**Kick-off: demonstration set of two powered hands**

We make arm prostheses and sell them through orthopaedic dealers. Their fitters want one set that lets a client compare two left myoelectric hands at work: a tripod gripper and a five-finger hand, each standing on its own socket with its own battery. Plan on 300 sets a year.

**Grip**
- Gripper: 100 N pinch, carries 3 kg, opens at least 90 mm.
- Five-finger hand: 70 N pinch, carries 2 kg, opens at least 100 mm.
- Both close from fully open within 0.8 s, and hold a grip without drawing current.
- The five-finger hand changes between key grip and fingertip grip from muscle signals alone.

**Wrist of the five-finger hand**
- Set by the other hand: turns in steps of 20° or less, bends at least 60° toward the palm and 40° back.
- Carries the 2 kg in every locked position.

**Fit**
- Both hands come off their sockets without tools.
- The gripper fits the trade's quick-disconnect wrist: 45 mm flange, 33.5 mm plug reaching 20 mm below the flange's top, four-way coaxial contact.
- Two electrodes per hand, 27 x 18 x 9.5 mm, with 2 mm leads. Dealers' chargers serve 7.2 V for the gripper and 11.1 V for the hand.
- The five-finger hand passes for an adult's: palm up to 90 mm wide without the thumb, 210 mm from wrist face to fingertips.
- Whole set up to 1.7 kg.

**Use**
- 300 grips a day, 250 days a year, for three years, indoors.
- Visitors force fingers and knock thumbs. Neither may send a hand to the workshop.
- With a dead battery, staff can free a closed hand with a hand tool at most.
- The five-finger hand is wiped between clients. What touches skin must pass ISO 10993.
- The gripper is shown bare, but must not catch the soft inner hand that clients wear over it.

We mill, turn, print, press rubber and build electronics. Regular suppliers cast, forge, mould plastics, cut gears, bend sheet, wind springs, harden, plate and laminate.

---

**What 100 N at the gripper's tips asks**

I start with the gripper, because its pinch is the hardest number. The tips meet about 70 mm from the finger pivot and 51 mm from the thumb pivot. The link between them turns the thumb 1.33 times as fast as the fingers at that point. Taking both distances as full levers, the finger axle needs at most 100 N x (70 + 1.33 x 51) mm = 14 N m.

The fingers travel 51°. A 22 mm motor at 1.1 A and 0.018 N m/A gives 0.02 N m, and a 64:1 gearbox brings that to about 1 N m after losses. With that ratio alone, closing would take 2.9 s. I therefore ask for an automatic two-speed gearbox: 8:1 to close at 140°/s, which takes 0.36 s, and 64:1 once the fingers touch something.

Motor and gearbox are 35 mm long. Laid across the hand they would not go between cheeks 19 mm apart, so they stand in a 25 mm tube above the wrist flange. A bevel pair (12 and 20 teeth) turns the drive across the hand. Two spur stages follow (11 to 22, then 12 to 67), for 18.6:1 in all. The pinch then needs the gears to keep 75 % of the torque. Contact stress is high, about 1400 MPa by estimate, so the spur gears are case-hardened 16MnCr5.

The grip must hold without current. A worm would do that but waste more than half the torque, so I put a roller lock behind the gearbox. Six rollers, three for each direction, wedge at 6° between cam and ring. That needs friction of tan 3° = 0.052, and the grease gives at least 0.08. The ring is held only by a tolerance ring that slips at 0.8 N m, or 14.9 N m at the fingers. A visitor who forces them turns the ring and spares the gears, and staff free a dead gripper the same way, by pulling its tips apart.

The fingers are 4 mm plates of 7075. Each carries 50 N at 45 mm from a section about 8 mm wide: 2250 N mm / 43 mm³ = 52 MPa. Two acetal straps keep a soft inner hand out of the linkage.

**One motor in a palm**

For the five-finger hand I first consider a motor per finger. With 35 N at the end of its bone, 73 mm from the knuckle, a finger asks up to 2.6 N m. A 12 mm gear motor gives 0.02 N m, so each knuckle would need another 130:1. One flat 42 mm brushless motor with a 160:1 reducer fits in the palm instead, and keeps the hand short.

Its crank carries a roller in the slot of a sliding aluminium plate. Steel links run from the plate to index and middle finger. Ring and little finger hang on close-wound springs, which push like rods to open and stretch round an object to close. The roller's working arm falls from 6.3 mm in mid travel to 4.0 mm at the closed end, so force rises where it is wanted. The two strong fingers pull 2 x 2.6 N m / 14 mm = 370 N, which at an arm of 4.0 mm costs the crank about 1.5 N m. The thumb, on a ball-jointed link from the same crank, takes the larger share. Before friction I estimate 4.6 N m in all at the fingertips, and about 6 N m round a can, against 6 N m rated.

The change of grip needs a powered thumb. It swings 46° about an axis leaning 15° toward the gap between index and middle finger, so it can meet both. A single-start worm turns a bronze sector of a 36-tooth wheel. Its lead angle is 4.6°, so it holds without a brake. Motor and worm give 0.02 x 36 x 0.43 = 0.31 N m, for the 0.2 N m I allow for swinging. The sector sits on the thumb's shaft through a tolerance ring that slips at 2 N m, about twice what the rated pinch should ask. After a knock the wearer pushes the thumb back.

**A wrist that carries while bent**

With the wrist bent 75°, 2 kg hangs 139 mm off the forearm's axis: 2.7 N m, and about 3.0 with the hand's own weight. For the turning steps I use twelve ball plungers on a hardened ring with 24 seats, 15° apart. At about 14 N each in 90° seats they hold 12 x 14 N x 19.5 mm = 3.3 N m before friction. For bending, a 4 mm bolt slides into one of five holes 10.5 mm from the hinge pin and sees 3.0 / 0.0105 = 286 N.

The hand pushes on to four studs and comes off when two tabs are squeezed through the cuff. The gripper uses the bought ball coupling. A slip ring carries the hand's current through the turning joint. Four spring pins pass it on to the hand, and their leads lie in an S behind the hinge, with slack for the whole bend.

**Making 300 sets**

Axes that must agree share one piece: the hand's chassis, milled from 7075, holds wrist fork, drive face, two knuckles and thumb bearing. Flat links, cheeks and straps are laser cut and their holes reamed or drilled. Shells, hoods, cover and electronics case are sintered PA12, because 300 a year does not justify moulding tools for shapes this hollow. The skins are pressed silicone. Cuff and thumb boot are only 0.85 mm thick and deeply folded, so they bend without stretching much.

A hand-laminated socket suits a limb that is measured once. These never meet a limb, and need seats for ring, port and battery floor, so I print them in tough resin with 2 mm walls and lacquer them.

The gripper is built up from its gear head: lock, front cheek, digits, gears, board, rear cheek. The tube with its motor follows from below, then dome, caps and wrist plug. The hand starts from the chassis: thumb drive, main drive, plate, digits, wrist, shells, board, skins and, last, the back cover. Three screws open that cover. A 1.5 mm key then reaches through the board into the motor shaft and winds a dead hand open. Three more screws release each socket's floor with its battery.

**Against the brief**

- Gripper pinch, 100 N: to be tested. It may take all of the 14 N m peak, with 6 % left before the clutch slips.
- Hand pinch, 70 N: to be tested. At the fingertips it takes 4.6 of 6 N m by estimate, but round a can nothing is left for friction, because the controller ends a grip at 6 N m. How far that limit may rise toward the drive's 10 N m peak has to be worked out.
- Carrying 3 and 2 kg: to be tested with the pinch. It needs friction of 0.15 and 0.14 at the pads. Standing free on its 70 mm foot, the bent hand would tip: 2 kg x (139 - 35) mm = 208 kg mm, against at most 1.31 kg x 35 mm = 46 kg mm. On a free-standing socket the bent hand's 2 kg is therefore missed. Both sockets need a table clamp, the pair well under the 0.2 kg that the mass limit leaves; how it grips the round foot has to be worked out.
- Opening: gripper about 100 mm, met. Hand about 120 mm by layout, to be measured.
- Closing: 0.36 s and 91° / 145°/s = 0.63 s at full speed. Starting and shifting come on top, so to be tested.
- Holding without current: met for the hand by reducer lock and worm. Not yet shown for the gripper: its roller lock hangs on the clutch with that same 6 % at 100 N, so the spread of the slip torque has to be worked out.
- Powered change of grip: the motor swings the thumb the 39.5° between the two grips in 0.44 s at full speed. Doing it from muscle signals alone isn't shown: which signal calls for it has to be settled in the control unit.
- Wrist: 15° steps, 75° and 45°, met. Carrying the 2 kg is to be tested: in turning, the plungers have only a tenth to spare before friction.
- Tool-free removal, wrist coupling, electrodes and voltages: met, with ball coupling and squeezed tabs; 45 mm flange, 33.5 mm plug reaching 20 mm below the flange's top and four-way contact; two electrodes of 27 x 18 x 9.5 mm per hand on 2 mm leads; 7.2 and 11.1 V.
- Size: about 78 mm wide and 184 mm long when open, met.
- Mass: 1.31 kg by budget. The finished pieces may bring it to 1.5 kg, and the table clamps must share the last 0.2 kg with the main drive's clutch and the stronger digits, links and stops: to be weighed.
- Life of 225,000 grips, and ISO 10993: to be tested.
- Forced fingers and knocked thumbs: met for the gripper, except when it is forced against its open stop, and for the swing of the hand's thumb until its carrier's ear lands on the chassis. Missed for the hand's fingers and for the bending of its thumb, which have no slipping clutch: the ring and little finger give, but only when they are pulled open. The main drive must get a slipping clutch at its lock, as the gripper has, set just above its 10 N m peak; its room in the drive has to be worked out. One finger alone slips it only at 10 N m / 6.3 mm x 14 mm / 73 mm = 304 N or more, so the hand's digits and links, like that ear and the gripper's heel and stop pin, must stand a visitor's full pull or knock, which has to be measured.
- Dead battery: met for the hand, though its cover must come off first. To be tested for the gripper: pulling its tips apart takes about 15 N m / 138 mm = 110 N, and the gears' friction on top.
- Wiping: to be tested. The skins and their bonds are the only seal.
- Inner hand kept clear: to be tested with one fitted over the straps.

I accept three more weak spots. Both main drives are made to order, so their data are estimates until samples arrive. The unlocked wrist sags under the hand's weight, because stiffer centring springs would make it hard to set. The gripper's mechanism is not sealed.

I have yet to put the table clamps, the main drive's clutch and the stronger digits, links and stops into the model that follows, and I release neither hand without them.

design.py (build123d, millimetres) builds the pieces and their assembly, and ends with product, the parts list, where each made piece names the folder of its shop programs. Its other words: bodies: what moves as one, the first standing still; joins: how the copies of a body hold; joints: a tree, each at 0 in the pose drawn; stops: copies that meet at the end of a range; loops: pins that close a linkage; couples: gears, screws, belts and cables; followers: pushed along until they touch; springs: their two ends; cables: drawn only; order: each copy with the way it comes from, and how far; show: about six seconds of the product at work; along: threaded on before the wire is fixed; beside: lies by the product; bends: pressed aside as the other moves; yearly: how many are made in a year; spec: the ratings, loads, sizes and flows of such a product; drives: what moves each axis; tools: tool points with their payload; unit: two parts of one bought reducer or screw; tolerances: datums, sizes and fits that matter, by piece. Part 1 of 5:

FILE: design.py
"""Two left myoelectric hands on demonstration sockets: the tripod gripper and the five-finger hand."""

import functools
import math

from build123d import *


SLIP = 0.04  # running play, off the shaft
PRESS = 0.03  # interference of a press fit
SEAT = 0.008  # interference of a ball bearing's seat: k5 on a shaft, N7 in a bore
PIN_FIT = 0.02  # a hole under the pin that is pressed into it
LEAD = 0.3  # lead-in chamfer
CLEAR = {1.6: 1.8, 2: 2.4, 2.5: 2.9, 3: 3.4, 4: 4.5}  # ISO 273 clearance holes
PITCH = {1.6: 0.35, 2: 0.4, 2.5: 0.45, 3: 0.5, 4: 0.7}  # ISO 261 coarse threads

# ---- Gripper. Origin on top of the wrist flange; x from thumb to fingers, y from drive tube to frame.
GRIPPER_HEIGHT, GRIPPER_TURN = 129.5, 6
GRIPPER = Pos(0, 0, GRIPPER_HEIGHT) * Rot(0, 0, GRIPPER_TURN)
FLANGE_D, FLANGE_T, NECK_D, NECK_END = 45, 2.5, 35, -8
TUBE_AT, TUBE_D, TUBE_TOP, TUBE_FILLET = (0, -9), 25, 40, 1.5
COLLAR_D, COLLAR_T = 32, 3
WIRE_HOLES = [(-13, 4), (13, 4)]
PLUG_D, PLUG_END, INSERT_D = 33.5, -20, 39  # quick-disconnect wrist
PLUG_BALLS, PLUG_BALL_D, PLUG_BALL_AT = 20, 3, (16, -15.5)  # radius, z
PLUG_SCREW_R = 12.5
LOCK_Z, LOCK_TOP, END_FLOAT = 36, 41.5, 0.6  # a wave washer in the float takes up 0.35 either way in the gear motor's length and its seat
MOTOR_D, MOTOR_LENGTH, GEARBOX_LENGTH, GEARBOX_TOP = 22, 20, 15, LOCK_Z - END_FLOAT
GEARBOX_Z, MOTOR_Z = GEARBOX_TOP - GEARBOX_LENGTH, GEARBOX_TOP - GEARBOX_LENGTH - MOTOR_LENGTH
MOTOR_SCREW_R, MOTOR_SCREW_SEAT, SPIGOT_D, OUTPUT_D, OUTPUT_SOCKET = 7, -5.3, 23, 8, (5, 4, 4)  # diameter, across flats, depth
LOCK_D, LOCK_BORE, CLUTCH_BORE, CLUTCH_W = 18, 14, 19.5, 5
DOWEL_D, DOWEL_DEPTH = 2.5, 4.6
MOTOR_WIRE_HOLE, WIRE_WAY_TOP, GROMMET = 6, -4, (3, 4, 3.8)  # bore, hole, length
LOCK_ROLLER, WEDGE_ANGLE, ROLLER_BEARING = (2, 4), 6, 36  # diameter, length; a roller's angle from its claw
CAM_D, CLAW_HALF, CLAW_Z = 10.6, 22, (37.3, 40.4)
TANG, TANG_SLOT = (4.4, 2.4, 39.6), (3.1, 39.9)  # between centres, width, top; width, floor
FAST_GEAR, FORCE_GEAR = 8, 64
HEAD_OUTLINE = [(-15.2, 4), (-15.2, -19.5, 1), (-5.5, -24.5, 1), (5.5, -24.5, 1), (15.2, -19.5, 1), (15.2, 4)]
HEAD_FLANGE_TOP, HEAD_STEP, HEAD_D, HEAD_TOP = 45, (24, 49.5), 21.5, 59
HEAD_BORE, WHEEL_ROOM, HEAD_BOSS = (11.8, 50.6), (17.4, -7), (9, -5.3)  # diameter, end
HEAD_BUSH, HEAD_BUSH_Z, HEAD_RIM = (3, 4.5, 3), 51, 0.8  # bore, outside, length
GABLE_FRONT, GABLE_TOP, GABLE_RIDGE = -4.5, 71, 6.6
HEAD_BOLTS = [(-11.3, -17.6), (11.3, -17.6), (-12.8, -2.8), (12.8, -2.8)]
DOME_SEATS, DOME_SCREW_TILT = [(-6.2, -14.6, 61.4), (6.2, -14.6, 61.4)], 45
CHEEK_Y, CHEEK_T, FRAME_GAP = 4, 2.5, 19
FRAME_Y = (CHEEK_Y + CHEEK_T, CHEEK_Y + CHEEK_T + FRAME_GAP)  # the cheeks' inner faces
FINGER_PIVOT, THUMB_PIVOT, FINGER_BOLT, TAIL_PIN = (11, 71.5), (-28, 68), (9.6, 84), (-20, 59.5)  # x, z
FRAME_POSTS, POST_D = [(-11.5, 34), (11.5, 34)], 5
CHEEK_SCREWS, CHEEK_DOWEL = [(-2.6, 66.3), (-12, 42.5), (12, 42.5)], (4.5, 44)
CHEEK_THREAD, CHEEK_TAP_HOLE = 4.2, 4.9  # depths in the gear head
STOP_PIN, STOP_PIN_D, STOP_PIN_Y = (2.3, 66.4), 4, (-1.1, 10.9)  # it locates the cheek, and ends the opening
AXLE_D, AXLE_END_D, AXLE_END, AXLE_THREAD, BUSH_D, BUSH_FLANGE = 6, 5, 2.3, 6.8, 7.5, (10, 0.5)
FINGER_T, BEAD_H = 4, 0.6
FINGER_Y = (FRAME_Y[0] + BUSH_FLANGE[1], FRAME_Y[1] - BUSH_FLANGE[1] - FINGER_T)
FINGER_OUTLINE = [(-6.4, -6.4, 6.2), (6.2, -6.4, 6.2), (11.6, 37, 8), (0, 62.6, 3), (-10.4, 68.6, 1), (-12.8, 64.5, 1),
                  (-4.3, 58.6, 4), (4, 36, 8), (1.3, 23.3, 6), (-5.6, 17, 6)]  # fmt: skip
FINGER_BEAD = [(2.8, 19, 2), (8.2, 19, 2), (10.4, 36.8, 7), (-0.4, 59, 1.2), (-3.2, 57, 1.2), (5, 36.2, 9)]
FINGER_TIP = (-4.8, 62.6, 150)  # from the pivot: x, z, heading
THUMB_OUTLINE = [(0, -6.5), (0, 5), (-14.8, 6.7, 30), (-32, 14.7, 12), (-42, 25, 1), (-45.7, 22, 1), (-35, 7.5, 6), (-9, -6.5, 8)]
THUMB_FLUTES = [[(-33.5, 12.6), (-10, -0.2)], [(-33.5, 9.2), (-10.5, -3.3)]]
THUMB_TIP = (-38.5, 16.7, 128)
THUMB_HUB_R, FORK_GAP, BLADE_T = 6.6, (11, 14.5), 5
FINGER_CAP_ROWS = [(0, 0, 0, 3.9, 3.9), (0.7, 3, 0, 4.7, 4.6), (0.9, 6, 0, 4.8, 4.7), (0.4, 9.5, 0, 4.4, 4)]
THUMB_CAP_ROWS = [(0, 0, 0, 4.6, 4.6), (-0.5, 4, 0, 5.8, 5.2), (-0.6, 8, 0, 6, 5), (0, 12, 0, 5.4, 3.9)]
LINK_T, SLEEVE_D, BOLT_HOLE, TAIL_PIN_D = 3, 6, 3.1, 3
LINK_Y = sum(FORK_GAP) / 2 - LINK_T / 2
SECTOR_Y, SECTOR_SPAN, SECTOR_SPOKE = (FORK_GAP[1], FINGER_Y[1]), (-8.5, 3.5), 2.2  # the span in pitches: a tooth to spare at each end
# Two spur stages, 11.2 to 1: the 100 N pinch puts 156 N on a bevel tooth, 245 N on the front bearing, and about 1400 MPa at most on any flank.
SPUR_MODULE, PINION_TEETH, LAY_WHEEL_TEETH, SPUR_SHIFT, BACKLASH = 0.7, 11, 22, 0.4, 0.04
SECTOR_MODULE, LAY_PINION_TEETH, SECTOR_TEETH, LAY_BEARING = 0.8, 12, 67, 236  # the lay shaft's bearing from the finger pivot
BEVEL_MODULE, BEVEL_TEETH, BEVEL_FACE = 0.8, (12, 20), 3
SPUR_CENTRES = SPUR_MODULE * (PINION_TEETH + LAY_WHEEL_TEETH) / 2
SECTOR_CENTRES = SECTOR_MODULE * (LAY_PINION_TEETH + SECTOR_TEETH) / 2
LAY_SHAFT = tuple(at + SECTOR_CENTRES * way(math.radians(LAY_BEARING)) for at, way in zip(FINGER_PIVOT, (math.cos, math.sin)))
CROSS_SHAFT, CROSS_SHAFT_D = (0, LAY_SHAFT[1] + math.sqrt(SPUR_CENTRES**2 - LAY_SHAFT[0] ** 2)), 5.7
GEAR_BEARING = (5, 13, 4)  # 695: bore, outside, width
CROSS_SHAFT_Y = (-4.8, 3.5, 7.55, 8.1, 14.3, 24.45, 28.5)  # end, flat, shoulder, teeth, teeth, shoulder, end
LAY_SHAFT_Y, LAY_HEX, LAY_WHEEL_W = (4.3, 8.05, 14.3, 21, 23.85, 27.9), 7, 6.1  # end, hexagon, teeth, teeth, shoulder, end
PALM_GUARD = [(-31, 69), (-34.5, 66), (-35, 56), (-19.5, 32.5), (-14, 33)]
BACK_GUARD = [(14, 72), (18.4, 71), (20, 59), (16.8, 37), (14, 35)]
GUARD_W = 3.2
CASE_HALF, CASE_Z, CASE_WALL = 16.5, (7, 39), 1.5
GRIP_BOARD, GRIP_BOARD_Y, BOARD_T, BOARD_CORNER = (-14.7, 14.7, 8.8, 29.2), 22, 1, 2
SWITCH_AT, SWITCH_ROD, SWITCH_D, SWITCH_TRAVEL = (12, 25.5), (-25.5, 20.5), 6.5, 2  # y, z; ends in x
GRIP_OPEN, GRIP_SHUT = -14, 37  # the fingers' turn, from 100 between the tips until they meet; the thumb comes 52 to meet them
HEEL_REACH, HEEL_R, HEEL_BITE = 9.3, 3, 1.4  # the finger's heel, hollowed to fit the stop pin

# ---- Five-finger hand, mechanism. Origin under the cuff; x toward the thumb, y toward the palm.
HAND_AT, HAND_HEIGHT, HAND_TURN = (245, 36), 106, 15
HAND = Pos(*HAND_AT, HAND_HEIGHT) * Rot(0, 0, HAND_TURN)
ROTATOR_D, ROTATOR_RIM, ROTATOR_Z = 45, (49, -6), (-27.5, -4.6)
WRIST_BEARING, WRIST_BEARING_Z = (20, 32, 7), (-23.6, -14.6)  # 6804
SPINDLE_FLANGE, SPINDLE_RECESS, RECESS_FLOOR, SPINDLE_END = (46, -4.3), 26, -2.6, -26.5
# Twelve plungers hold 3.3 N m without friction and 4.5 with it; the hand with its 2 kg, wrist fully bent, asks 3.0.
DETENTS, DETENT_R, PLUNGER_COUNT, PLUNGER_THREAD = 24, 19.5, 12, 8
DETENT_RING, DETENT_RING_T = (35.6, 42.4), 2.5  # bore, outside
SLIP_RING_D, SLIP_PLATE_T, SLIP_RING_SCREWS = 12.5, 3, [(-9.5, 0), (9.5, 0)]
STUD_AT, STUD_D, STUD_NECK, STUD_PILOT = (10, 13), 6, 3.4, 4  # the four studs of the hand's quick-disconnect
STUD_PLAY, STUD_POSITION = 0.06, 0.04  # off pilot and body; the zone of their holes in spindle and detent ring
STUD_RELIEF, STUD_RAMP = 0.4, 8  # play in the holes that don't locate; the slope under the heads, which locks itself
LATCH_T, LATCH_TRAVEL, LATCH_TAB, LATCH_SCREW_X = 1, 1.5, (24.5, 3.6, 8.2), 15  # the tab's x, half width, height
SPRING_PIP, PIP_COLLAR, PIP_SHANK = (2.8, 4.5), 0.5, 2  # diameter, length
LATCH_SPRING, LATCH_SPRING_Z = (0.5, 4, 2 * (LATCH_TAB[0] - LATCH_T - PIP_COLLAR)), 8.3  # wire, outside, fitted length
CONTACT_ENDS, CONTACT_W, CONTACT_SEAT = [(-3.8, -9.9), (3.8, -9.9)], 3.4, -3.2  # four pins at 2.54
BASE_T, WRIST_Z, BARREL_R, WRIST_PIN_D, WRIST_RANGE = 3, 20, 7, 6, (-45, 75)
LUG_X, LUG_HALF, FORK_HALF, FORK_SHOULDER, FORK_ROOF = (-5, 8), 8, 13.5, 33.3, 34.6
CATCH_R, CATCH_D, CATCH_WAIST, CATCH_TRAVEL, CATCH_REACH = 10.5, 4, 2.4, 4.5, (-24.8, 20.2)
CATCH_PLATE_T, CATCH_PLATE_R, CATCH_PLATE_PIN, CATCH_STEPS = 3, 14.2, (4.6, 12), (-45, 0, 25, 50, 75)
WRIST_WIRE, WRIST_COIL_R, WRIST_TURNS, WRIST_PITCH, WRIST_SPRING_X = 1.6, 6.5, 4, 1.7, 14.6
SPRING_PAD = (16.7, -8.7, -4.2, 28, 32.2)  # x, y, y, z, z
CHASSIS_Y, RIB_Y, RIB_TOP = (4, 7), -1, 100
DRIVE_AT, DRIVE_D, DRIVE_Y, DRIVE_SCREW_R, DRIVE_PILOT, DRIVE_RATIO = (-7, 74), 42, (-12.8, -5), 18.5, 30, 160
CRANK_Y, CRANK_D, CRANK_SCREW_R, CRANK_RANGE = (4.5, 7.5), 25, 9, (-58, 33)
ROLLER_CRANK, THUMB_CRANK = (6.3, 198), (10.5, 36)  # radius, angle: both near their dead centres as the tips meet
ROLLER_D, ROLLER_Y, STUD_POST, BALL_Y, BALL_D = 14, 7.9, (8, 11.5), 17.5, 8  # the post's diameter and top
PLATE_Y, PLATE_PIN_Y = (8, 10.5, 13.5), 10.75  # drive plate: underside, lands for its guides, face
PLATE_SPINE_Y, PLATE_NECK = 19, (87, 16.4)  # the spine is lower from this z up
PLATE_SPINE = [(-10, 57.5, 3), (-10, 93.2, 6), (4, 93.2, 1.5), (4, 100, 1.5), (-20, 100), (-29, 88), (-29, 57.5, 6)]  # x, z
GUIDES, GUIDE_D, SLIDE_PAD = [(-17, 48), (-23, 93.5)], 4.5, (3, 96.8)
STRONG, SPRUNG = ("index", "middle"), ("ring", "little")
LEVER, SPRUNG_LEVER = (14, 0.6), (12, 0.6)  # from a knuckle to its link pin: y, z
LINK_DROP, SPRING_DROP, SPRING_SLANTS, LINK_SPRING = 10, 24, {"ring": 0, "little": 8}, (0.8, 5.5)  # wire, outside
LINK_W, LINK_EYE_R, SPRING_EYE_T, LINK_PIN_D, EYE_PIN_D, SMALL_KNUCKLE_D = 5, 3.2, 1.8, 3, 2.5, 3
PLAIN_BUSH, KNUCKLE_BUSH, CARRIER_BUSH, SWIVEL_D = (6, 8, 6), (4, 5.5, 4), (8, 10, 8), 7  # bore, outside, length
KNUCKLE_W, KNUCKLE_R = 2 * KNUCKLE_BUSH[2], 4.3
FORKS = {finger: (5, LINK_W + 0.3) for finger in STRONG} | {finger: (3, SPRING_EYE_T + 0.3) for finger in SPRUNG}  # on the drive plate: half width, gap
OUTRIGGER_SCREWS, OUTRIGGER_EAR, SPRUNG_STOP = [(-30, 84), (-31.7, 73)], 3.2, 35  # ring and little finger open no further
CORE_T, SKIN_KEY = 5, 2.5
CORE_ROOT, SMALL_CORE_ROOT = (12, 4.6, 8.5, 10), (8, 3.9, 6.4, 8)  # the fork's width, throat, shoulder, and width at the link
BONES = {"index": [(26, 28.5), (50, 40), (60.5, 41.5)], "ring": [(27, 27), (49, 39), (58, 40)], "little": [(25, 22), (44, 33), (51, 34)]}  # y, z
# The thumb swings about a line that runs up the hand toward the gap between index and middle finger, so that it closes against both.
THUMB_AT, THUMB_AXIS_TILT, THUMB_SWING, THUMB_LIFT, SWING_RANGE = (5, 12.1, 55), 75, 52, 33, (-15, 31)
THUMB_AXIS = Pos(THUMB_AT) * Rot(0, THUMB_AXIS_TILT, 0)  # x down the swing axis, z along the worm
CARRIER_FRAME = THUMB_AXIS * Rot(-THUMB_SWING, 0, 0) * Rot(0, 0, -90)  # x along the flexion pin, y down the swing axis
THUMB_FRAME = CARRIER_FRAME * Rot(THUMB_LIFT, 0, 0)
TRIPOD_GRIP, KEY_GRIP = (29, 27.5), (27, -12)  # crank, swing
THUMB_LEVER, THUMB_KEYS = (2.6, 14.8), [(8.5, 45), (5.2, 57)]
WORM_MODULE, WHEEL_TEETH, WHEEL_SPAN, WORM_PITCH_D, WORM_HALF, WHEEL_X = 0.8, 36, 45, 10, 5, (8, 14)
WORM_BORE, WORM_HUB, WORM_SCREW_Z, WORM_WALLS = 3, (7, 8.15), 6.6, (-13.2, -8.2, 8.2, 11)
WORM_AT = (sum(WHEEL_X) / 2, -(WORM_MODULE * WHEEL_TEETH + WORM_PITCH_D) / 2)
WORM_LEAD_ANGLE = math.degrees(math.atan(WORM_MODULE / WORM_PITCH_D))  # under 5: it locks itself
CARRIER_HEAD_D, CARRIER_EARS_D, CARRIER_THROAT, HOUSING_R, SWING_PIN_R = 13, 17.6, 5.6, 6.3, 8
SWING_CLUTCH = (8.5, 10, 5)  # tolerance ring: shaft, bore, width
WHEEL_THROAT, WHEEL_RELIEF = 0.5, (0.03, 0.05, 0.11, 0.17)  # off each flank, from root to tip
HOUSING_X = (WHEEL_X[1] + 0.05, WHEEL_X[1] + 0.05 + CARRIER_BUSH[2])
THUMB_MOTOR_D, THUMB_MOTOR_LENGTH, MOTOR_NOSE = 12, 22, (7, 0.5, 2.4)  # its thread: diameter, pitch, length
THUMB_ENCODER, MOTOR_LANE_Y = (10, 3.5), -3  # diameter, length
HAND_BOARD, HAND_BOARD_Y, COVER_SEAT, RELEASE_HOLE = (-31, 19, 48, 85), -14, -16.2, 2.7

# ---- Five-finger hand, skin. Origin under the cuff; x toward the thumb, y toward the palm.
SKIN_WALL, SHELL_WALL, BELLOWS_WALL = 1.8, 1.2, 0.85  # the skins are of 20 Shore A silicone
PALM_FULLNESS = 2.6
PALM_ROWS = [  # z, little-finger edge, thumb edge, back, palm
    (24, -26, 27, -21, 21),
    (34, -32, 26, -21, 22),
    (44, -40, 26, -23, 24),
    (56, -44, 27, -24, 25),
    (70, -45, 27, -24, 25),
    (86, -46, 26, -23, 24),
    (104, -46, 24, -21, 22),
]
KNUCKLE_CREASE = [(-56, 64), (-47, 73), (-35, 84), (-22, 93), (-6, 99), (12, 101), (36, 99)]  # x, z
WEB_LINE = [(-60, 94), (-52, 96), (-44, 100), (-31, 110), (-12, 118), (10, 119), (36, 117)]  # where the fingers leave the knuckle skin
RIM_LEDGE, RIM_SEAT = 0.7, 2.4  # round each finger; how deep it sits
RIM_BEARINGS = [0, 24, 44, 58, 67, 76, 89, 102, 110, 117, 127, 137, 143, 150, 160, 173, 188,
                204, 216, 226, 232, 237, 245, 253, 259, 265, 276, 287, 294, 301, 314, 334]  # fmt: skip
RIM_SLOPE = [(0, 0.3), (50, -0.3), (100, -0.9), (138, -1.3), (180, 0.2), (215, 0.95), (230, 0.95), (255, 0.7), (310, 0.65), (360, 0.3)]  # by bearing
HOODS = {  # x, half width, radius, fullness, sweep, y of its roof
    "index": (-0.3, 8.6, 21.4, 3.4, 28, 13), "middle": (-1, 8.6, 21.4, 3.4, 27, 14.2), "ring": (0.5, 6.1, 22, 3.4, 32, 12), "little": (-0.6, 6, 20.6, 5, 35, 16),
}  # fmt: skip
HOOD_WALL, HOOD_PLAY, HOOD_PAD = 1, 0.3, 1.6  # the pad is the skin's swelling over a hood
LITTLE_KNUCKLE = 3  # its bulge over the edge of the palm
CUFF_HALF = (28, 22.5)
CUFF_FULLNESS = 2.3
CUFF_BAND = 12
CUFF_TOP = 35
CUFF_SAG = 7  # the ribs crowd at the ends of the flexion axis
CUFF_RIBS = 4
CUFF_GROOVE = (1.8, 5.5, 4)  # deep at the sides, the back and the palm: the wall is longer than it must span at either end of the range
CUFF_LAP = 4  # bonded into a rebate of the palm skin
CUFF_SEAM, PALM_SEAM = 228, 45.3  # the bearing of the one, the height of the other
LIFE_LINE = [(-21, 90, 0), (-27.5, 77, 20), (-28.5, 52, 15), (-43, 45, 0)]  # the seam's way on through the palm: x, z, bend radius
COVER_OUTLINE = [(-28, 46, 3), (20, 45, 4), (20, 90, 4), (-8, 89, 40), (-35, 78, 5)]  # x, z, corner radius
COVER_BORDER, CREASE_ROLL, SKIN_BEAD = 1.2, 3.2, (2.2, 0.6)  # two beads: outside the cover's edge, under the knuckle crease; their radius and height
COVER_PANEL = [(-19, 49, 5), (12, 49, 5), (12, 75, 4), (-19, 75, 4)]
COVER_SCREWS = [(-24.5, 52), (16.5, 54), (15.5, 81.5)]
SHELL_OUTLINE = [(-50, 39), (-12, 39), (30, 44), (30, 97), (-8, 96), (-24, 88), (-35, 77), (-50, 58)]  # x, z
SHELL_SCREWS, THUMB_OPENING = [(-35, 53), (-29, 43), (18.5, 89)], [(-24, 30), (40, 30), (40, 82), (14, 82, 4), (6, 91, 6), (-11, 91, 6), (-11, 48, 3), (-24, 48, 4)]
KNUCKLE_Y = -5
KNUCKLES = {"index": (10, 110), "middle": (-12, 110), "ring": (-31, 101), "little": (-42, 89)}  # x, z
FINGER_LEAN = {"index": (0, -0.04), "middle": (-1, -0.01), "ring": (0, -0.02), "little": (-2, 0.01)}  # sideways: at the root, per mm of reach
FINGER_ROWS = {  # from the knuckle: y, z, heading, half width, half depth; every third row has a seam
    "index": [(4, 5, 0, 9.2, 10.6), (11, 12, 24, 8.8, 9.6), (19, 20, 40, 7.8, 8.6), (27, 27, 52, 8, 8.6),
              (39, 34, 60, 6.6, 7.6), (51, 39, 72, 6.6, 7.2), (61, 41, 82, 6.6, 7.6), (68, 42, 86, 6, 7)],
    "middle": [(4, 5, 0, 9, 10.6), (10, 13, 24, 8.6, 9.6), (17, 22, 38, 8.2, 8.6), (25, 30, 50, 8.4, 8.8),
               (37, 36, 62, 7, 7.6), (49, 41, 76, 7, 7.2), (60, 42, 86, 7.2, 7.8), (68, 42, 90, 6.6, 7)],
    "ring": [(4, 5, 0, 6.6, 9.6), (11, 12, 24, 7.4, 8.8), (19, 20, 40, 7.2, 8), (27, 27, 52, 7.6, 8),
             (38, 33, 60, 6.6, 7.4), (49, 39, 74, 6.6, 6.8), (58, 40, 88, 7, 7.2), (65, 40, 92, 6.4, 6.6)],
    "little": [(4, 5, 0, 6.2, 9.6), (10, 10, 24, 6.6, 8), (17, 16, 42, 6.6, 7), (25, 22, 52, 6.8, 7.2),
               (35, 28, 56, 5.8, 6.6), (44, 33, 72, 5.6, 6), (51, 34, 84, 5.6, 6.2), (56, 34, 90, 5.2, 5.8)],
}  # fmt: skip
SEAM = (0.6, 0.35)  # width, depth
THUMB_ROWS = [(12, 35, -10, 11.5, 12.5), (9, 44, -14, 11, 11.6), (6, 57, -15, 9.2, 9.6), (2, 68, -16, 9.4, 9.8),
              (0, 75, -17, 9.6, 9.4), (-2, 82, -18, 9.4, 9), (-5, 90, -20, 8.6, 8)]  # fmt: skip
BOOT_FOOT = ((0, 9, 64), (0.5, 0.87, 0), 29.5)  # centre, direction, radius
BOOT_FOLDS, BOOT_GROOVE, THUMB_STEM, THUMB_RINGS = 5, 3, 10, (9, 13, 15, 17)  # the rings in thirds of a row

# ---- Sockets. Origin on the table under the wrist.
SOCKET_WALL, SOCKET_NECK = 2, 12
GRIPPER_SOCKET_ROWS = [(0, 35.5), (3, 36.5), (8, 36), (15, 34.5), (50, 31.5), (86, 28), (93, 27.5), (101, 24.8), (110, 24.3), (120, 24.3), (123, 23.6)]  # z, radius
HAND_SOCKET_ROWS = [(0, 35), (3, 36.5), (7, 36), (13, 34), (50, 30.5), (92, 25.6), (100, 24.4)]
CELL_RIDGES = [(-53, 37, 27, 0, 93), (11, 44, 25, 19, 99)]  # on the gripper's socket: angle, reach, half angle, from z, to z
RIDGE_TAPER = 0.035
GRIPPER_PORT = (168, 37, 37.5)  # angle, height, radius of its seat
HAND_PORT = (-50, 23, 35)
PORT_TOP, PORT_TIP = (0, 4.5, 9.5), (0, -9, 5)  # the two circles of its drop shape


# ---- Modelling helpers
def polar(radius, angle, about=(0, 0)):
    return (about[0] + radius * math.cos(math.radians(angle)), about[1] + radius * math.sin(math.radians(angle)))


def heading(a, b):
    return math.degrees(math.atan2(b[1] - a[1], b[0] - a[0]))


def wrap(*circles):
    """The outline that runs anticlockwise round circles (x, y, r); a negative r is a hollow, 0 a corner."""
    runs = []
    for a, b in zip(circles, circles[1:] + circles[:1]):
        side = heading(a, b) - math.degrees(math.acos((a[2] - b[2]) / math.dist(a[:2], b[:2])))
        runs.append((polar(a[2], side, a), polar(b[2], side, b), side))
    edges = []
    for k, circle in enumerate(circles):
        (_, arrive, before), (leave, end, after) = runs[k - 1], runs[k]
        if circle[2]:
            sweep = (after - before) % 360 - 360 * (circle[2] < 0)
            edges.append(Edge.make_three_point_arc(arrive, polar(circle[2], before + sweep / 2, circle), leave))
        edges.append(Edge.make_line(leave, end))
    return Face(Wire(edges))


def outline(*corners):
    """A polygon through corners (x, y) or (x, y, corner radius)."""
    circles = []
    for k, corner in enumerate(corners):
        way_in, way_out = heading(corners[k - 1], corner), heading(corner, corners[(k + 1) % len(corners)])
        bend = (way_out - way_in + 180) % 360 - 180
        r = math.copysign(corner[2], bend) if len(corner) > 2 else 0
        circles.append((*polar(r / math.cos(math.radians(bend / 2)), way_in + bend / 2 + 90, corner), r))
    return wrap(*circles)


def oblong(x0, x1, y0, y1, r=0):
    return outline((x0, y0, r), (x1, y0, r), (x1, y1, r), (x0, y1, r))


def disc(d, at=(0, 0)):
    return Pos(*at) * Face(Wire.make_circle(d / 2))


def across(axis, at):
    """The sketch plane across an axis: (y, z) across X, (x, z) across Y, (x, y) across Z."""
    return {"X": Plane.YZ.offset(at), "Y": Plane.XZ.offset(-at), "Z": Plane.XY.offset(at)}[axis]


def pad(sketch, start, end, axis="Z", mode=Mode.ADD):
    extrude(across(axis, start) * sketch, end - start, dir=getattr(Axis, axis).direction, mode=mode)


def pocket(sketch, start, end, axis="Z"):
    pad(sketch, start, end, axis, Mode.SUBTRACT)


def prism(sketch, start, end, axis="Z"):
    return Solid.extrude(across(axis, start) * sketch, getattr(Axis, axis).direction * (end - start))


def holes(d, places, start, end, axis="Z"):
    add([prism(disc(d, at), start, end, axis) for at in places], mode=Mode.SUBTRACT)


def sinks(d, places, face, inward, axis="Z"):
    """90 degree countersinks of diameter d in the face at that coordinate."""
    way = getattr(Axis, axis).direction * inward
    mouths = [Plane(across(axis, face).from_local_coords(at), z_dir=way) for at in places]
    add([Solid.make_cone(d / 2, 0, d / 2, mouth) for mouth in mouths], mode=Mode.SUBTRACT)


def lead_ins(d, places, half, axis="X"):
    """Chamfers both mouths of a pin's holes through a piece that is centred on the axis."""
    for side in (-1, 1):
        sinks(d + 2 * LEAD, places, side * half, -side, axis)


def turned(profile, at=(0, 0), mode=Mode.ADD):
    """Revolves a profile of (diameter, z) about an upright axis."""
    section = Pos(*at) * (Plane.XZ * outline(*[(d / 2, z) for d, z in profile]))
    revolve(section, Axis((*at, 0), (0, 0, 1)), mode=mode)


def blend(rows, at):
    """The row at a place between rows that begin with their place, on a curve that never overshoots."""
    k = max([0, *(i for i, row in enumerate(rows[:-1]) if row[0] <= at)])
    step = rows[k + 1][0] - rows[k][0]
    t = min(max((at - rows[k][0]) / step, 0), 1)

    def slope(i, column):
        rates = [(rows[j + 1][column] - rows[j][column]) / (rows[j + 1][0] - rows[j][0]) for j in (i - 1, i) if 0 <= j < len(rows) - 1]
        return 2 * rates[0] * rates[-1] / (rates[0] + rates[-1]) if rates[0] * rates[-1] > 0 else 0

    return [
        rows[k][c] + ease(t) * (rows[k + 1][c] - rows[k][c]) + step * t * (1 - t) * ((1 - t) * slope(k, c) - t * slope(k + 1, c))
        for c in range(1, len(rows[0]))
    ]


def ease(t):
    t = min(max(t, 0), 1)
    return t * t * (3 - 2 * t)


def steps(start, end, count):
    return [start + (end - start) * k / count for k in range(count + 1)]


def oval(a, b, fullness, angle):
    """The point of a superellipse that lies in that direction, as seen on its circle."""
    c, s = polar(1, angle)
    grow = (abs(c) ** fullness + abs(s) ** fullness) ** (-1 / fullness)
    return a * c * grow, b * s * grow


def loop(points):
    """A smooth closed curve through points that fall into four quarters."""
    quarter, edges = len(points) // 4, []
    for first in range(0, len(points), quarter):
        ring = points[first:] + points[:first]
        ends = [((ring[k + 1] - ring[k - 1]) * 8 - ring[k + 2] + ring[k - 2]) / 12 for k in (0, quarter)]
        ends[0] += (ring[1] - ring[0] - ends[0]) * 0.05  # a hair of a corner keeps a loft's seams in line
        edges.append(Edge.make_spline(ring[: quarter + 1], ends, parameters=list(range(quarter + 1)), scale=False))
    return Wire(edges)


def sculpt(sections):
    return Solid.make_loft([loop(points) for points in sections])


def outward(surface, place, angle):
    along, around = (surface(place + d, angle + a) - surface(place - d, angle - a) for d, a in ((0.01, 0), (0, 1)))
    return around.cross(along).normalized()


def bellows(envelope, groove, places, angles, inside):
    """Sections of a thin wall that is folded into an envelope(place, angle), with a groove(place, angle) deep at every whole place."""

    def middle(place, angle):
        at = place + 0.05 * math.sin(4 * math.pi * place)  # steep flanks and round crests
        return envelope(at, angle) - outward(envelope, at, angle) * (BELLOWS_WALL / 2 + groove(place, angle) * math.cos(math.pi * place) ** 2)

    return [[middle(place, angle) + outward(middle, place, angle) * BELLOWS_WALL * (0.5 - inside) for angle in angles] for place in places]


def facing(point, way, x_dir=None):
    return Location(Plane(point, x_dir=x_dir, z_dir=way))


def ring_of(radius, count, first=0, about=(0, 0)):
    return [polar(radius, first + 360 * k / count, about) for k in range(count)]


def hexagon(flats):
    return outline(*ring_of(flats / math.sqrt(3), 6))


def less(a, b):
    return (a[0] - b[0], a[1] - b[1])


def bar(a, b, width):
    return wrap((*a, width / 2), (*b, width / 2))


def arc_slot(radius, first, last, width, about=(0, 0)):
    return Face(Wire([Edge.make_three_point_arc(*[polar(radius, angle, about) for angle in steps(first, last, 2)])]).offset_2d(width / 2))


def flank(module, teeth, shift):
    """Radius and half the tooth's angle, from the root to the tip of a 20 degree involute."""
    pitch_r, pressure = module * teeth / 2, math.radians(20)
    base_r, root_r, tip_r = pitch_r * math.cos(pressure), pitch_r + module * (shift - 1.25), pitch_r + module * (shift + 1)
    at_base = (module * (math.pi / 2 + 2 * shift * math.tan(pressure)) - BACKLASH) / (2 * pitch_r) + math.tan(pressure) - pressure
    rolls = [(r, math.acos(min(base_r / r, 1))) for r in steps(root_r, tip_r, 6)]
    return [(r, math.degrees(at_base - math.tan(roll) + roll)) for r, roll in rolls]


def gear(module, teeth, shift=0, first=0):
    """A spur gear's outline, with a tooth at the angle first."""
    side, edges = flank(module, teeth, shift), []
    for k in range(teeth):
        middle = first + 360 * k / teeth
        rise, fall = ([Vector(polar(r, middle + way * half)) for r, half in side] for way in (-1, 1))
        next_root = polar(side[0][0], middle + 360 / teeth - side[0][1])
        edges += [Edge.make_spline(rise), Edge.make_line(rise[-1], fall[-1]), Edge.make_spline(fall[::-1]), Edge.make_line(fall[0], next_root)]
    return Face(Wire(edges))


# ---- Standard parts
SCREW_HEADS = {  # diameter, height
    "ISO4762": {2: (3.8, 2), 2.5: (4.5, 2.5), 3: (5.5, 3)},
    "TAPPING": {2.2: (4.2, 1.8)},
    "ISO10642": {2.5: (5.6, 1.55)},
    "ISO1207": {1.6: (3, 1.1), 2: (3.8, 1.4), 2.5: (4.5, 1.8)},
    "ISO1580": {3: (6, 1.8)},
    "ISO7380": {2.5: (4.7, 1.4)},
}


@functools.cache
def make_screw(standard, d, length):
    head, high = SCREW_HEADS[standard][d]
    sunk = standard == "ISO10642"
    top = 0 if sunk else high
    crown = high * {"TAPPING": 0.4, "ISO7380": 0.8}.get(standard, 0.15)
    with BuildPart() as screw:
        shank = [(0, -length), (0.76 * d, -length), (d, 0.12 * d - length)]
        turned(shank + ([(d, -high), (head, 0)] if sunk else [(d, 0), (head, 0), (head, high - crown), (head - 2 * crown, high)]) + [(0, top)])
        if standard in ("ISO1207", "ISO1580"):
            pocket(oblong(-head, head, -d / 8, d / 8), top - high / 2, top)
        else:
            pocket(outline(*ring_of(0.4 * d, 6)), top - 0.55 * high, top)
    return screw.part


def make_nut():
    with BuildPart() as nut:  # ISO 4032 M3
        pad(outline(*ring_of(5.5 / math.sqrt(3), 6)), 0, 2.4)
        turned([(3, 0), (5.4, 0), (6.4, 0.3), (6.4, 2.1), (5.4, 2.4), (3, 2.4)], mode=Mode.INTERSECT)
    return nut.part


@functools.cache
def make_dowel(d, length):
    with BuildPart() as dowel:
        pad(disc(d), 0, length)
        chamfer(dowel.edges().filter_by(GeomType.CIRCLE), d / 10)
    return dowel.part


@functools.cache
def make_ring(bore, outside, length):
    with BuildPart() as ring:
        pad(disc(outside) - disc(bore), 0, length)
    return ring.part


def make_bush(bore, outside, length):
    """A wrapped composite bush, as it is once pressed in."""
    return make_ring(bore + 0.03, outside, length)


def make_tolerance_ring(shaft, bore, width):
    return make_ring(shaft - 0.1, bore + PIN_FIT, width)


def make_inner_ring(bore, outside, width):
    return make_ring(bore, bore + 0.32 * (outside - bore), width)


@functools.cache
def make_outer_ring(bore, outside, width, flange=0):
    with BuildPart() as ring:
        pad(disc(outside), 0, width)
        if flange:
            pad(disc(outside + 2 * flange), 0, flange)
        pocket(disc(bore + 0.32 * (outside - bore) + 0.1), 0, width)
        for z in (0, width - 0.3):
            pocket(disc(outside - 0.3 * (outside - bore)), z, z + 0.3)  # shields
    return ring.part


def make_clip(groove, outside, thickness):
    with BuildPart() as clip:
        pad(disc(outside) - disc(groove), 0, thickness)
        pocket(outline((0, 0), polar(outside, -25), polar(outside, 25)), 0, thickness)
    return clip.part


# ---- Gripper: wrist
PLUG_SCREWS = ring_of(PLUG_SCREW_R, 3, 90)
MOTOR_SCREWS, COAX_SOCKET_D = ring_of(MOTOR_SCREW_R, 2, 0, TUBE_AT), 10
INSERT_Z, INSERT_PITCH = (PLUG_END - 1, -11.5), 1  # M39 x 1: the insert screws down on the coaxial plug
COAX_Z = INSERT_Z[0] - 2
LAMINATION_RING = [(35, COAX_Z - 1.5), (42.4, COAX_Z - 1.5), (43, COAX_Z - 1.2), (43, -6.6), (42.4, -6.3), (INSERT_D + 1, -6.3),
                   (INSERT_D + 0.4, -6.8), (INSERT_D + 0.4, INSERT_Z[1]), (INSERT_D, INSERT_Z[1]), (INSERT_D, INSERT_Z[0]),
                   (INSERT_D + 0.4, INSERT_Z[0]), (INSERT_D + 0.4, COAX_Z), (35, COAX_Z)]  # fmt: skip


def make_lamination_ring():
    with BuildPart() as ring:
        turned(LAMINATION_RING)
    return ring.part


def make_coupling_insert():
    with BuildPart() as insert:
        pad(disc(INSERT_D) - disc(PLUG_D + 0.1), *INSERT_Z)
        with Locations((0, 0, PLUG_BALL_AT[1])):
            Torus(PLUG_BALL_AT[0], PLUG_BALL_D / 2 + 0.05, mode=Mode.SUBTRACT)
    return insert.part


def make_wrist_plug():
    with BuildPart() as plug:
        turned([(COAX_SOCKET_D, PLUG_END), (30, PLUG_END), (30, -13.5), (PLUG_D, -13.5), (PLUG_D, NECK_END), (COAX_SOCKET_D, NECK_END)])
        holes(CLEAR[2.5], PLUG_SCREWS, PLUG_END, NECK_END)
        holes(4.7, PLUG_SCREWS, PLUG_END, NECK_END - 3.5)
    return plug.part


def make_plug_balls():
    with BuildPart() as race:
        pad(disc(31.4) - disc(30), PLUG_END, -13.5)
        with Locations((0, 0, PLUG_BALL_AT[1])), PolarLocations(PLUG_BALL_AT[0], PLUG_BALLS, 9):
            Sphere(PLUG_BALL_D / 2)
        pocket(disc(30), PLUG_END, -13.5)
    return race.part


def make_ball_cage():
    with BuildPart() as cage:
        pad(disc(PLUG_D) - disc(31.4), PLUG_END, -13.5)
        window = prism(bar((0, PLUG_BALL_AT[1]), (0, -12), PLUG_BALL_D + 0.1), 14, 18, "X")
        with PolarLocations(0, PLUG_BALLS, 9):
            add(window, mode=Mode.SUBTRACT)
    return cage.part


def make_coaxial_plug():
    with BuildPart() as plug:
        turned([(0, COAX_Z - 6), (22, COAX_Z - 6), (22, COAX_Z - 1), (34.9, COAX_Z - 1), (34.9, COAX_Z), (37.5, COAX_Z), (37.5, INSERT_Z[0]),
                (6, INSERT_Z[0]), (6, -15), (4.5, -15), (4.5, -12), (3, -12), (3, -9.5), (0, -9.5)])  # fmt: skip
    return plug.part


def make_coaxial_socket():
    """Its four spring contacts run on the coaxial plug's rings."""
    with BuildPart() as contacts:
        turned([(6.05, PLUG_END), (COAX_SOCKET_D, PLUG_END), (COAX_SOCKET_D, NECK_END - 0.3), (0, NECK_END - 0.3), (0, -9.4), (3.05, -9.4),
                (3.05, -11.9), (4.55, -11.9), (4.55, -14.9), (6.05, -14.9)])  # fmt: skip
    return contacts.part


# ---- Gripper: drive
TUBE_BORE = [(MOTOR_D + 0.2, MOTOR_Z), (MOTOR_D + 0.2, LOCK_Z), (SPIGOT_D, LOCK_Z), (SPIGOT_D, TUBE_TOP - LEAD), (SPIGOT_D + 2 * LEAD, TUBE_TOP)]


def make_drive_tube():
    with BuildPart() as tube:
        turned([(0, NECK_END), (NECK_D, NECK_END), (NECK_D, -FLANGE_T), (FLANGE_D - 1, -FLANGE_T), (FLANGE_D, 0.5 - FLANGE_T), (FLANGE_D, 0), (0, 0)])
        foot = outline((0, 0), (TUBE_D / 2 + TUBE_FILLET, 0), (TUBE_D / 2 + TUBE_FILLET, TUBE_FILLET), (0, TUBE_FILLET))
        foot -= disc(2 * TUBE_FILLET, (TUBE_D / 2 + TUBE_FILLET, TUBE_FILLET))
        revolve(Pos(*TUBE_AT) * (Plane.XZ * foot), Axis((*TUBE_AT, 0), (0, 0, 1)))
        pad(disc(FLANGE_D), NECK_END, TUBE_FILLET, mode=Mode.INTERSECT)
        pad(disc(TUBE_D, TUBE_AT), 0, TUBE_TOP)
        pad(disc(COLLAR_D, TUBE_AT) - oblong(-20, 20, CHEEK_Y - 2, 20), TUBE_TOP - COLLAR_T, TUBE_TOP)
        turned([(0, TUBE_BORE[0][1]), *TUBE_BORE, (0, TUBE_TOP)], TUBE_AT, Mode.SUBTRACT)
        holes(2, HEAD_BOLTS, TUBE_TOP - COLLAR_T, TUBE_TOP)
        holes(2.5, PLUG_SCREWS, NECK_END, NECK_END + 5.5)
        holes(2.05, PLUG_SCREWS, NECK_END, NECK_END + 6.5)
        pocket(wrap((*TUBE_AT, 3.2), (6.4, -7, -3.2), (*WIRE_HOLES[1], 2.7), (*WIRE_HOLES[0], 2.7), (-6.4, -7, -3.2)), NECK_END, WIRE_WAY_TOP)  # wire way
        holes(MOTOR_WIRE_HOLE, [TUBE_AT], NECK_END, MOTOR_Z)
        holes(CLEAR[2.5], MOTOR_SCREWS, NECK_END, MOTOR_Z)
        holes(4.8, MOTOR_SCREWS, NECK_END, MOTOR_SCREW_SEAT)
        holes(GROMMET[1], WIRE_HOLES, NECK_END, 0)
    return tube.part


def make_grip_motor():
    with BuildPart() as motor:
        pad(disc(MOTOR_D), MOTOR_Z, GEARBOX_Z)
        chamfer(motor.edges().group_by(Axis.Z)[0], LEAD)
        holes(2.5, ring_of(MOTOR_SCREW_R, 2), MOTOR_Z, MOTOR_Z + 2.8)
        pad(oblong(-2.2, 2.2, -0.8, 0.8), MOTOR_Z - 1.5, MOTOR_Z)  # terminals
        pocket(disc(17), MOTOR_Z + 2.9, GEARBOX_Z - 1.9)
        pocket(disc(2.05), MOTOR_Z + 1, GEARBOX_Z)
    return motor.part


def make_grip_rotor():
    with BuildPart() as rotor:
        pad(disc(16.4), MOTOR_Z + 3, GEARBOX_Z - 2)
        pad(disc(2), MOTOR_Z + 1.2, GEARBOX_Z + 1)
        pad(disc(3), GEARBOX_Z + 1, GEARBOX_Z + 4)  # sun wheel
    return rotor.part


def make_gearbox():
    with BuildPart() as case:
        turned([(6, GEARBOX_Z), (MOTOR_D, GEARBOX_Z), (MOTOR_D, GEARBOX_TOP), (OUTPUT_D + 0.05, GEARBOX_TOP), (OUTPUT_D + 0.05, GEARBOX_TOP - 4.5),
                (18, GEARBOX_TOP - 4.5), (18, GEARBOX_Z + 1), (6, GEARBOX_Z + 1)])  # fmt: skip
    return case.part


def two_flats(play=0):
    d, flats, _ = OUTPUT_SOCKET
    return disc(d - play) & oblong(-d, d, (play - flats) / 2, (flats - play) / 2)


def make_gearbox_output():
    with BuildPart() as carrier:
        pad(disc(17.6), GEARBOX_Z + 1.1, GEARBOX_TOP - 4.6)
        pad(disc(OUTPUT_D), GEARBOX_TOP - 4.6, GEARBOX_TOP + 0.1)
        pocket(disc(3.4), GEARBOX_Z, GEARBOX_Z + 4.5)
        pocket(two_flats(), GEARBOX_TOP - OUTPUT_SOCKET[2], GEARBOX_TOP + 0.1)
    return carrier.part


def make_wave_washer():
    """It keeps the lock's driver up against the lock shaft."""
    return make_ring(OUTPUT_SOCKET[0] + 0.2, OUTPUT_D, END_FLOAT + 0.2)


def make_lock_ring():
    with BuildPart() as ring:
        pad(disc(LOCK_D) - disc(LOCK_BORE), LOCK_Z + 0.1, LOCK_TOP)
        chamfer(ring.edges().filter_by(GeomType.CIRCLE).group_by(Axis.Z)[-1].sort_by(SortBy.LENGTH)[-1], LEAD)
    return ring.part


# The back-drive lock. The load wedges three of six rollers between the shaft's lobes and the ring, whichever way it turns.
# The motor's claws push those three out of their wedges after 4.4 degrees, and its tang takes the shaft along after 9.
# It runs in freewheel grease without solid additives, friction 0.08 to 0.11; the wedge needs 0.053, and 0.057 under the peak load.
# Each lobe is an arc about a centre beyond the axis, so that 0.02 of wear or grinding error adds only 0.004 to that.
# The overload clutch: only a tolerance ring holds the lock ring. Fingers that are forced turn it, by any amount, and no gear loses its place.
CLAWS = (0, 120, 240)
ROLLER_R = (LOCK_BORE - LOCK_ROLLER[0]) / 2
LOBE_OFFSET = ROLLER_R * math.sin(math.radians(WEDGE_ANGLE)) / math.sin(math.radians(60 - ROLLER_BEARING - WEDGE_ANGLE))
LOBE_CENTRES = [polar(LOBE_OFFSET, claw) for claw in CLAWS]
LOBE_D = 2 * math.dist(LOBE_CENTRES[-1], polar(ROLLER_R, ROLLER_BEARING)) - LOCK_ROLLER[0]
LOCK_ROLLERS = [polar(ROLLER_R, claw + side * ROLLER_BEARING) for claw in CLAWS for side in (-1, 1)]
TANG_ENDS = ring_of(TANG[0] / 2, 2)
LOCK_DRIVER = [(0, LOCK_Z - 3.8), (OUTPUT_SOCKET[0] - 2 * LEAD, LOCK_Z - 3.8), (OUTPUT_SOCKET[0] - 0.08, LOCK_Z - 3.5), (OUTPUT_SOCKET[0] - 0.08, LOCK_Z + 0.1),
               (LOCK_BORE - 0.4, LOCK_Z + 0.1), (LOCK_BORE - 0.4, CLAW_Z[1]), (0, CLAW_Z[1])]  # fmt: skip


def make_lock_driver():
    claws = [outline((0, 0), polar(LOCK_BORE, claw - CLAW_HALF), polar(LOCK_BORE, claw + CLAW_HALF)) - disc(CAM_D + 0.3) for claw in CLAWS]
    with BuildPart() as driver:
        turned(LOCK_DRIVER)
        pocket(disc(LOCK_BORE) - claws, *CLAW_Z)
        pad(bar(*TANG_ENDS, TANG[1]), CLAW_Z[0], TANG[2])
        pocket(disc(OUTPUT_D) - two_flats(0.08), LOCK_DRIVER[0][1], LOCK_DRIVER[3][1])
    return driver.part

def make_roller_cushion():
    """Squeezed between two rollers, it keeps both in their wedges."""
    with BuildPart() as cushion:
        pad(oblong(-0.6, 0.6, -1.8, 1.8), 0, LOCK_ROLLER[1])
    return cushion.part


BEVEL_SEAT, LOCK_SHAFT_END, LOCK_JOURNAL = LOCK_TOP + GEAR_BEARING[2], HEAD_BUSH_Z + HEAD_BUSH[2], HEAD_BUSH[0] - 0.01
LOCK_SHAFT = [(0, CLAW_Z[0]), (CAM_D, CLAW_Z[0]), (CAM_D, LOCK_TOP - 0.2), (7.4, LOCK_TOP - 0.2), (7.4, LOCK_TOP), (5 + SEAT, LOCK_TOP),
              (5 + SEAT, BEVEL_SEAT - 0.15), (4.7, BEVEL_SEAT), (4 - 0.03, BEVEL_SEAT), (4 - 0.03, BEVEL_SEAT + 3.5), (LOCK_JOURNAL, BEVEL_SEAT + 3.5),
              (LOCK_JOURNAL, LOCK_SHAFT_END - LEAD), (LOCK_JOURNAL - 2 * LEAD, LOCK_SHAFT_END), (0, LOCK_SHAFT_END)]  # fmt: skip


def lock_shaft_blank():
    with BuildPart() as blank:
        turned(LOCK_SHAFT)
        pocket(bar(*TANG_ENDS, TANG_SLOT[0]), LOCK_Z, TANG_SLOT[1])
        pocket(oblong(1.5, 6, -6, 6), BEVEL_SEAT, BEVEL_SEAT + 4)  # flat for the bevel pinion
    return blank.part


def make_lock_shaft():
    with BuildPart() as shaft:
        add(lock_shaft_blank())
        for centre in LOBE_CENTRES:
            pocket(disc(2 * LOCK_D) - disc(LOBE_D, centre), LOCK_Z, LOCK_TOP)
    return shaft.part


def make_bevel_gear(teeth, mate, shift, first, bore, hub, back):
    """The apex is the origin; the hub ends at z = -back. Its bore has a flat."""
    cone, slant = math.atan2(teeth, mate), BEVEL_MODULE * math.hypot(teeth, mate) / 2
    spur_teeth, toe = teeth / math.cos(cone), 1 - BEVEL_FACE / slant
    side = [(math.tan(cone + math.atan((r - BEVEL_MODULE * spur_teeth / 2) / slant)), half * r) for r, half in flank(BEVEL_MODULE, spur_teeth, shift)[::2]]
    side = [(slope, 0.96 * arc / (slant * math.sin(math.atan(slope)))) for slope, arc in side]
    tooth = [(slope, -half) for slope, half in side] + side[::-1]
    rays = [Vector(*polar(slope, first + 360 * k / teeth + half), -1) for k in range(teeth) for slope, half in tooth]
    root, tip = ((2 * (slant * math.sin(cone) + h * math.cos(cone)), h * math.sin(cone) - slant * math.cos(cone)) for h in (-1.4, 1.4))
    with BuildPart() as bevel:
        loft([Face(Wire.make_polygon([ray * depth for ray in rays])) for depth in (1, 14)], ruled=True)
        turned([(0, root[1]), root, tip, (tip[0] * toe, tip[1] * toe), (root[0] * toe, root[1] * toe), (0, root[1] * toe)], mode=Mode.INTERSECT)
        pad(disc(hub), -back, root[1])
        pocket(disc(bore) - oblong(bore / 2 - 0.5, 6, -6, 6), -back, 0)
    return bevel.part


DOME_SCREWS = [Pos(at) * Rot(DOME_SCREW_TILT, 0, 0) for at in DOME_SEATS]
DOME_SPOT, DOME_THREAD = 4.1, 7  # under the screw's head: the spot face that starts the drill, the thread's end


def make_gear_head():
    half = HEAD_D / 2
    with BuildPart() as head:
        pad(outline(*HEAD_OUTLINE), TUBE_TOP, HEAD_FLANGE_TOP)
        pad(disc(SPIGOT_D - SLIP, TUBE_AT), LOCK_Z + LEAD, TUBE_TOP)
        pad(disc(HEAD_STEP[0], TUBE_AT), HEAD_FLANGE_TOP, HEAD_STEP[1])
        pad(disc(HEAD_D, TUBE_AT) + oblong(-half, half, TUBE_AT[1], CHEEK_Y), HEAD_FLANGE_TOP, HEAD_TOP)
        pad(disc(HEAD_D, TUBE_AT) - disc(HEAD_D - 2 * HEAD_RIM, TUBE_AT) - oblong(-20, 20, TUBE_AT[1], 20), HEAD_TOP, HEAD_TOP + HEAD_RIM)  # rim round the dome
        pad(outline((-half, HEAD_TOP), (half, HEAD_TOP), (GABLE_RIDGE / 2, GABLE_TOP), (-GABLE_RIDGE / 2, GABLE_TOP)), GABLE_FRONT, CHEEK_Y, "Y")
        holes(CLUTCH_BORE, [TUBE_AT], LOCK_Z, LOCK_TOP)
        holes(GEAR_BEARING[1] - SEAT, [TUBE_AT], LOCK_TOP, BEVEL_SEAT)
        holes(HEAD_BORE[0], [TUBE_AT], BEVEL_SEAT, HEAD_BORE[1])
        holes(HEAD_BUSH[1], [TUBE_AT], HEAD_BORE[1], HEAD_TOP)
        holes(WHEEL_ROOM[0], [CROSS_SHAFT], HEAD_BOSS[1], CHEEK_Y, "Y")  # room for the bevel wheel
        pocket(disc(WHEEL_ROOM[0], CROSS_SHAFT) - disc(HEAD_BOSS[0], CROSS_SHAFT), WHEEL_ROOM[1], HEAD_BOSS[1], "Y")  # and for its teeth
        holes(CLEAR[2], HEAD_BOLTS, TUBE_TOP, HEAD_FLANGE_TOP)
        for place in DOME_SCREWS:
            add(place * (prism(disc(2), -DOME_SPOT, 0) + prism(disc(1.6), -DOME_THREAD, 0) + prism(disc(1.25), -DOME_THREAD - 1, 0)), mode=Mode.SUBTRACT)
        holes(2.5, CHEEK_SCREWS, CHEEK_Y - CHEEK_THREAD, CHEEK_Y, "Y")
        holes(2.05, CHEEK_SCREWS, CHEEK_Y - CHEEK_TAP_HOLE, CHEEK_Y, "Y")
        holes(DOWEL_D - PIN_FIT, [CHEEK_DOWEL], CHEEK_Y - DOWEL_DEPTH, CHEEK_Y, "Y")
        holes(STOP_PIN_D - PIN_FIT, [STOP_PIN], STOP_PIN_Y[0] - 0.6, CHEEK_Y, "Y")
    return head.part


def dome_body(inset=0):
    sections = []
    for angle in steps(0, 82, 12):
        reach, rise = polar(1, angle)
        half = (HEAD_D / 2 - HEAD_RIM - 0.3 - 6 * rise**1.15) * min(1, 2.2 * reach) ** 0.5
        ring = [oval(half * (1 - inset / 9), (14 - inset) * reach, 2.5, 7.5 + 15 * k) for k in range(24)]
        sections.append([Vector(x, GABLE_FRONT + y, HEAD_TOP + (GABLE_TOP - HEAD_TOP - 0.3 - inset) * rise) for x, y in ring])
    return sculpt(sections)


def make_dome():
    with BuildPart() as dome:
        add(dome_body())
        add(dome_body(1.5) - [place * prism(disc(4.6), -8, 3) for place in DOME_SCREWS], mode=Mode.SUBTRACT)
        pocket(oblong(-15, 15, GABLE_FRONT - 0.1, 15), HEAD_TOP, GABLE_TOP)
        for place in DOME_SCREWS:
            add(place * (prism(disc(CLEAR[1.6]), -8, 0) + prism(disc(3.4), 0, 8)), mode=Mode.SUBTRACT)
    return dome.part


LAY_TURN, MESH_ANGLE = LAY_BEARING - 180, heading(LAY_SHAFT, CROSS_SHAFT)
PINION_TURN = MESH_ANGLE + 180 + (180 - (LAY_TURN - MESH_ANGLE) * LAY_WHEEL_TEETH) / PINION_TEETH
PINION_TIP_D = SPUR_MODULE * (PINION_TEETH + 2 + 2 * SPUR_SHIFT)
CROSS_JOURNALS = (GEAR_BEARING[0] + SEAT, GEAR_BEARING[0] - PIN_FIT)  # the rear bearing slides on with its cheek


def cross_shaft_profile(extra=0, teeth=0):
    start, _, front, teeth_from, teeth_to, rear, end = CROSS_SHAFT_Y
    tight, free = (d + extra for d in CROSS_JOURNALS)
    pinion = [(CROSS_SHAFT_D, teeth_from), (teeth, teeth_from), (teeth, teeth_to), (CROSS_SHAFT_D, teeth_to)] * bool(teeth)
    return [(0, start), (tight - 2 * LEAD, start), (tight, start + LEAD), (tight, front), (CROSS_SHAFT_D, front), *pinion,
            (CROSS_SHAFT_D, rear), (free, rear), (free, end - LEAD), (free - 2 * LEAD, end), (0, end)]  # fmt: skip


def make_pinion_shaft():
    with BuildPart() as shaft:
        turned(cross_shaft_profile())
        pad(gear(SPUR_MODULE, PINION_TEETH, SPUR_SHIFT), *CROSS_SHAFT_Y[3:5])
        pocket(oblong(2, 4, -3, 3), *CROSS_SHAFT_Y[:2])  # flat for the bevel wheel
    return shaft.part


LAY_JOURNAL, LAY_WHEEL_HEX = KNUCKLE_BUSH[0] - 0.01, LAY_HEX + 0.08
LAY_PINION_TIP_D, LAY_WHEEL_TIP_D = SECTOR_MODULE * (LAY_PINION_TEETH + 2 + 2 * SPUR_SHIFT), SPUR_MODULE * (LAY_WHEEL_TEETH + 2 - 2 * SPUR_SHIFT)


def lay_shaft_profile(extra=0, teeth=0):
    start, front, teeth_from, teeth_to, rear, end = LAY_SHAFT_Y
    d, corners = LAY_JOURNAL + extra, LAY_HEX + 0.8
    pinion = [(corners, teeth_from), (teeth, teeth_from), (teeth, teeth_to)] if teeth else [(corners, teeth_to)]
    return [(0, start), (d - 2 * LEAD, start), (d, start + LEAD), (d, front), (corners, front), *pinion,
            (CROSS_SHAFT_D, teeth_to), (CROSS_SHAFT_D, rear), (d, rear), (d, end - LEAD), (d - 2 * LEAD, end), (0, end)]  # fmt: skip


def lay_shaft_blank(teeth=0):
    with BuildPart() as blank:
        turned(lay_shaft_profile(teeth=teeth))
        pocket(disc(2 * LAY_HEX) - hexagon(LAY_HEX), *LAY_SHAFT_Y[1:3])
    return blank.part


def make_lay_shaft():
    with BuildPart() as shaft:
        add(lay_shaft_blank())
        pad(gear(SECTOR_MODULE, LAY_PINION_TEETH, SPUR_SHIFT), *LAY_SHAFT_Y[2:4])
    return shaft.part


def make_lay_wheel():
    with BuildPart() as wheel:
        pad(gear(SPUR_MODULE, LAY_WHEEL_TEETH, -SPUR_SHIFT), 0, LAY_WHEEL_W)
        pocket(hexagon(LAY_WHEEL_HEX), 0, LAY_WHEEL_W)
    return wheel.part


SECTOR_TURN = LAY_BEARING + 180 / SECTOR_TEETH  # a gap faces the lay shaft
BOLT_ON_SECTOR = polar(math.dist(FINGER_PIVOT, FINGER_BOLT), heading(FINGER_PIVOT, FINGER_BOLT) - SECTOR_TURN)


def sector_blank():
    """A rim on two spokes; the pinion shaft passes through the window between them."""
    root_r, tip_r = (r for r, _ in flank(SECTOR_MODULE, SECTOR_TEETH, -SPUR_SHIFT)[::6])
    first, last = (360 * pitches / SECTOR_TEETH for pitches in SECTOR_SPAN)
    reach, bearing, r = math.dist(FINGER_PIVOT, CROSS_SHAFT), heading(FINGER_PIVOT, CROSS_SHAFT) % 360 - SECTOR_TURN, CROSS_SHAFT_D / 2 + 0.25
    ends = (bearing - GRIP_SHUT - 2, bearing - GRIP_OPEN + 1)
    corners = [polar(reach, end) for end in ends]
    window = arc_slot(reach, *ends, 2 * r) + wrap((*polar(8.4, sum(ends) / 2), r), *[(*at, r - 0.1) for at in corners])
    hollow = polar(12.6, (heading((0, 0), BOLT_ON_SECTOR) + ends[0]) / 2)
    spokes = wrap((0, 0, 5.4), (*BOLT_ON_SECTOR, 3.8), (*hollow, -5), *[(*at, r + SECTOR_SPOKE) for at in corners]) & disc(2 * root_r - 0.1)
    rim = disc(2 * tip_r) & outline((0, 0), polar(40, first), polar(40, last))
    return rim + spokes - window - disc(BOLT_HOLE, BOLT_ON_SECTOR) - disc(AXLE_D)


def make_sector():
    with BuildPart() as sector:
        pad(sector_blank(), 0, SECTOR_Y[1] - SECTOR_Y[0])
        pad(gear(SECTOR_MODULE, SECTOR_TEETH, -SPUR_SHIFT), 0, SECTOR_Y[1] - SECTOR_Y[0], mode=Mode.INTERSECT)
    return sector.part


# ---- Gripper: frame and digits. Flat pieces lie in their own x-y plane, with z toward the drive tube.
BOLT_ON_FINGER = less(FINGER_BOLT, FINGER_PIVOT)
TAIL_ON_THUMB = less(TAIL_PIN, THUMB_PIVOT)
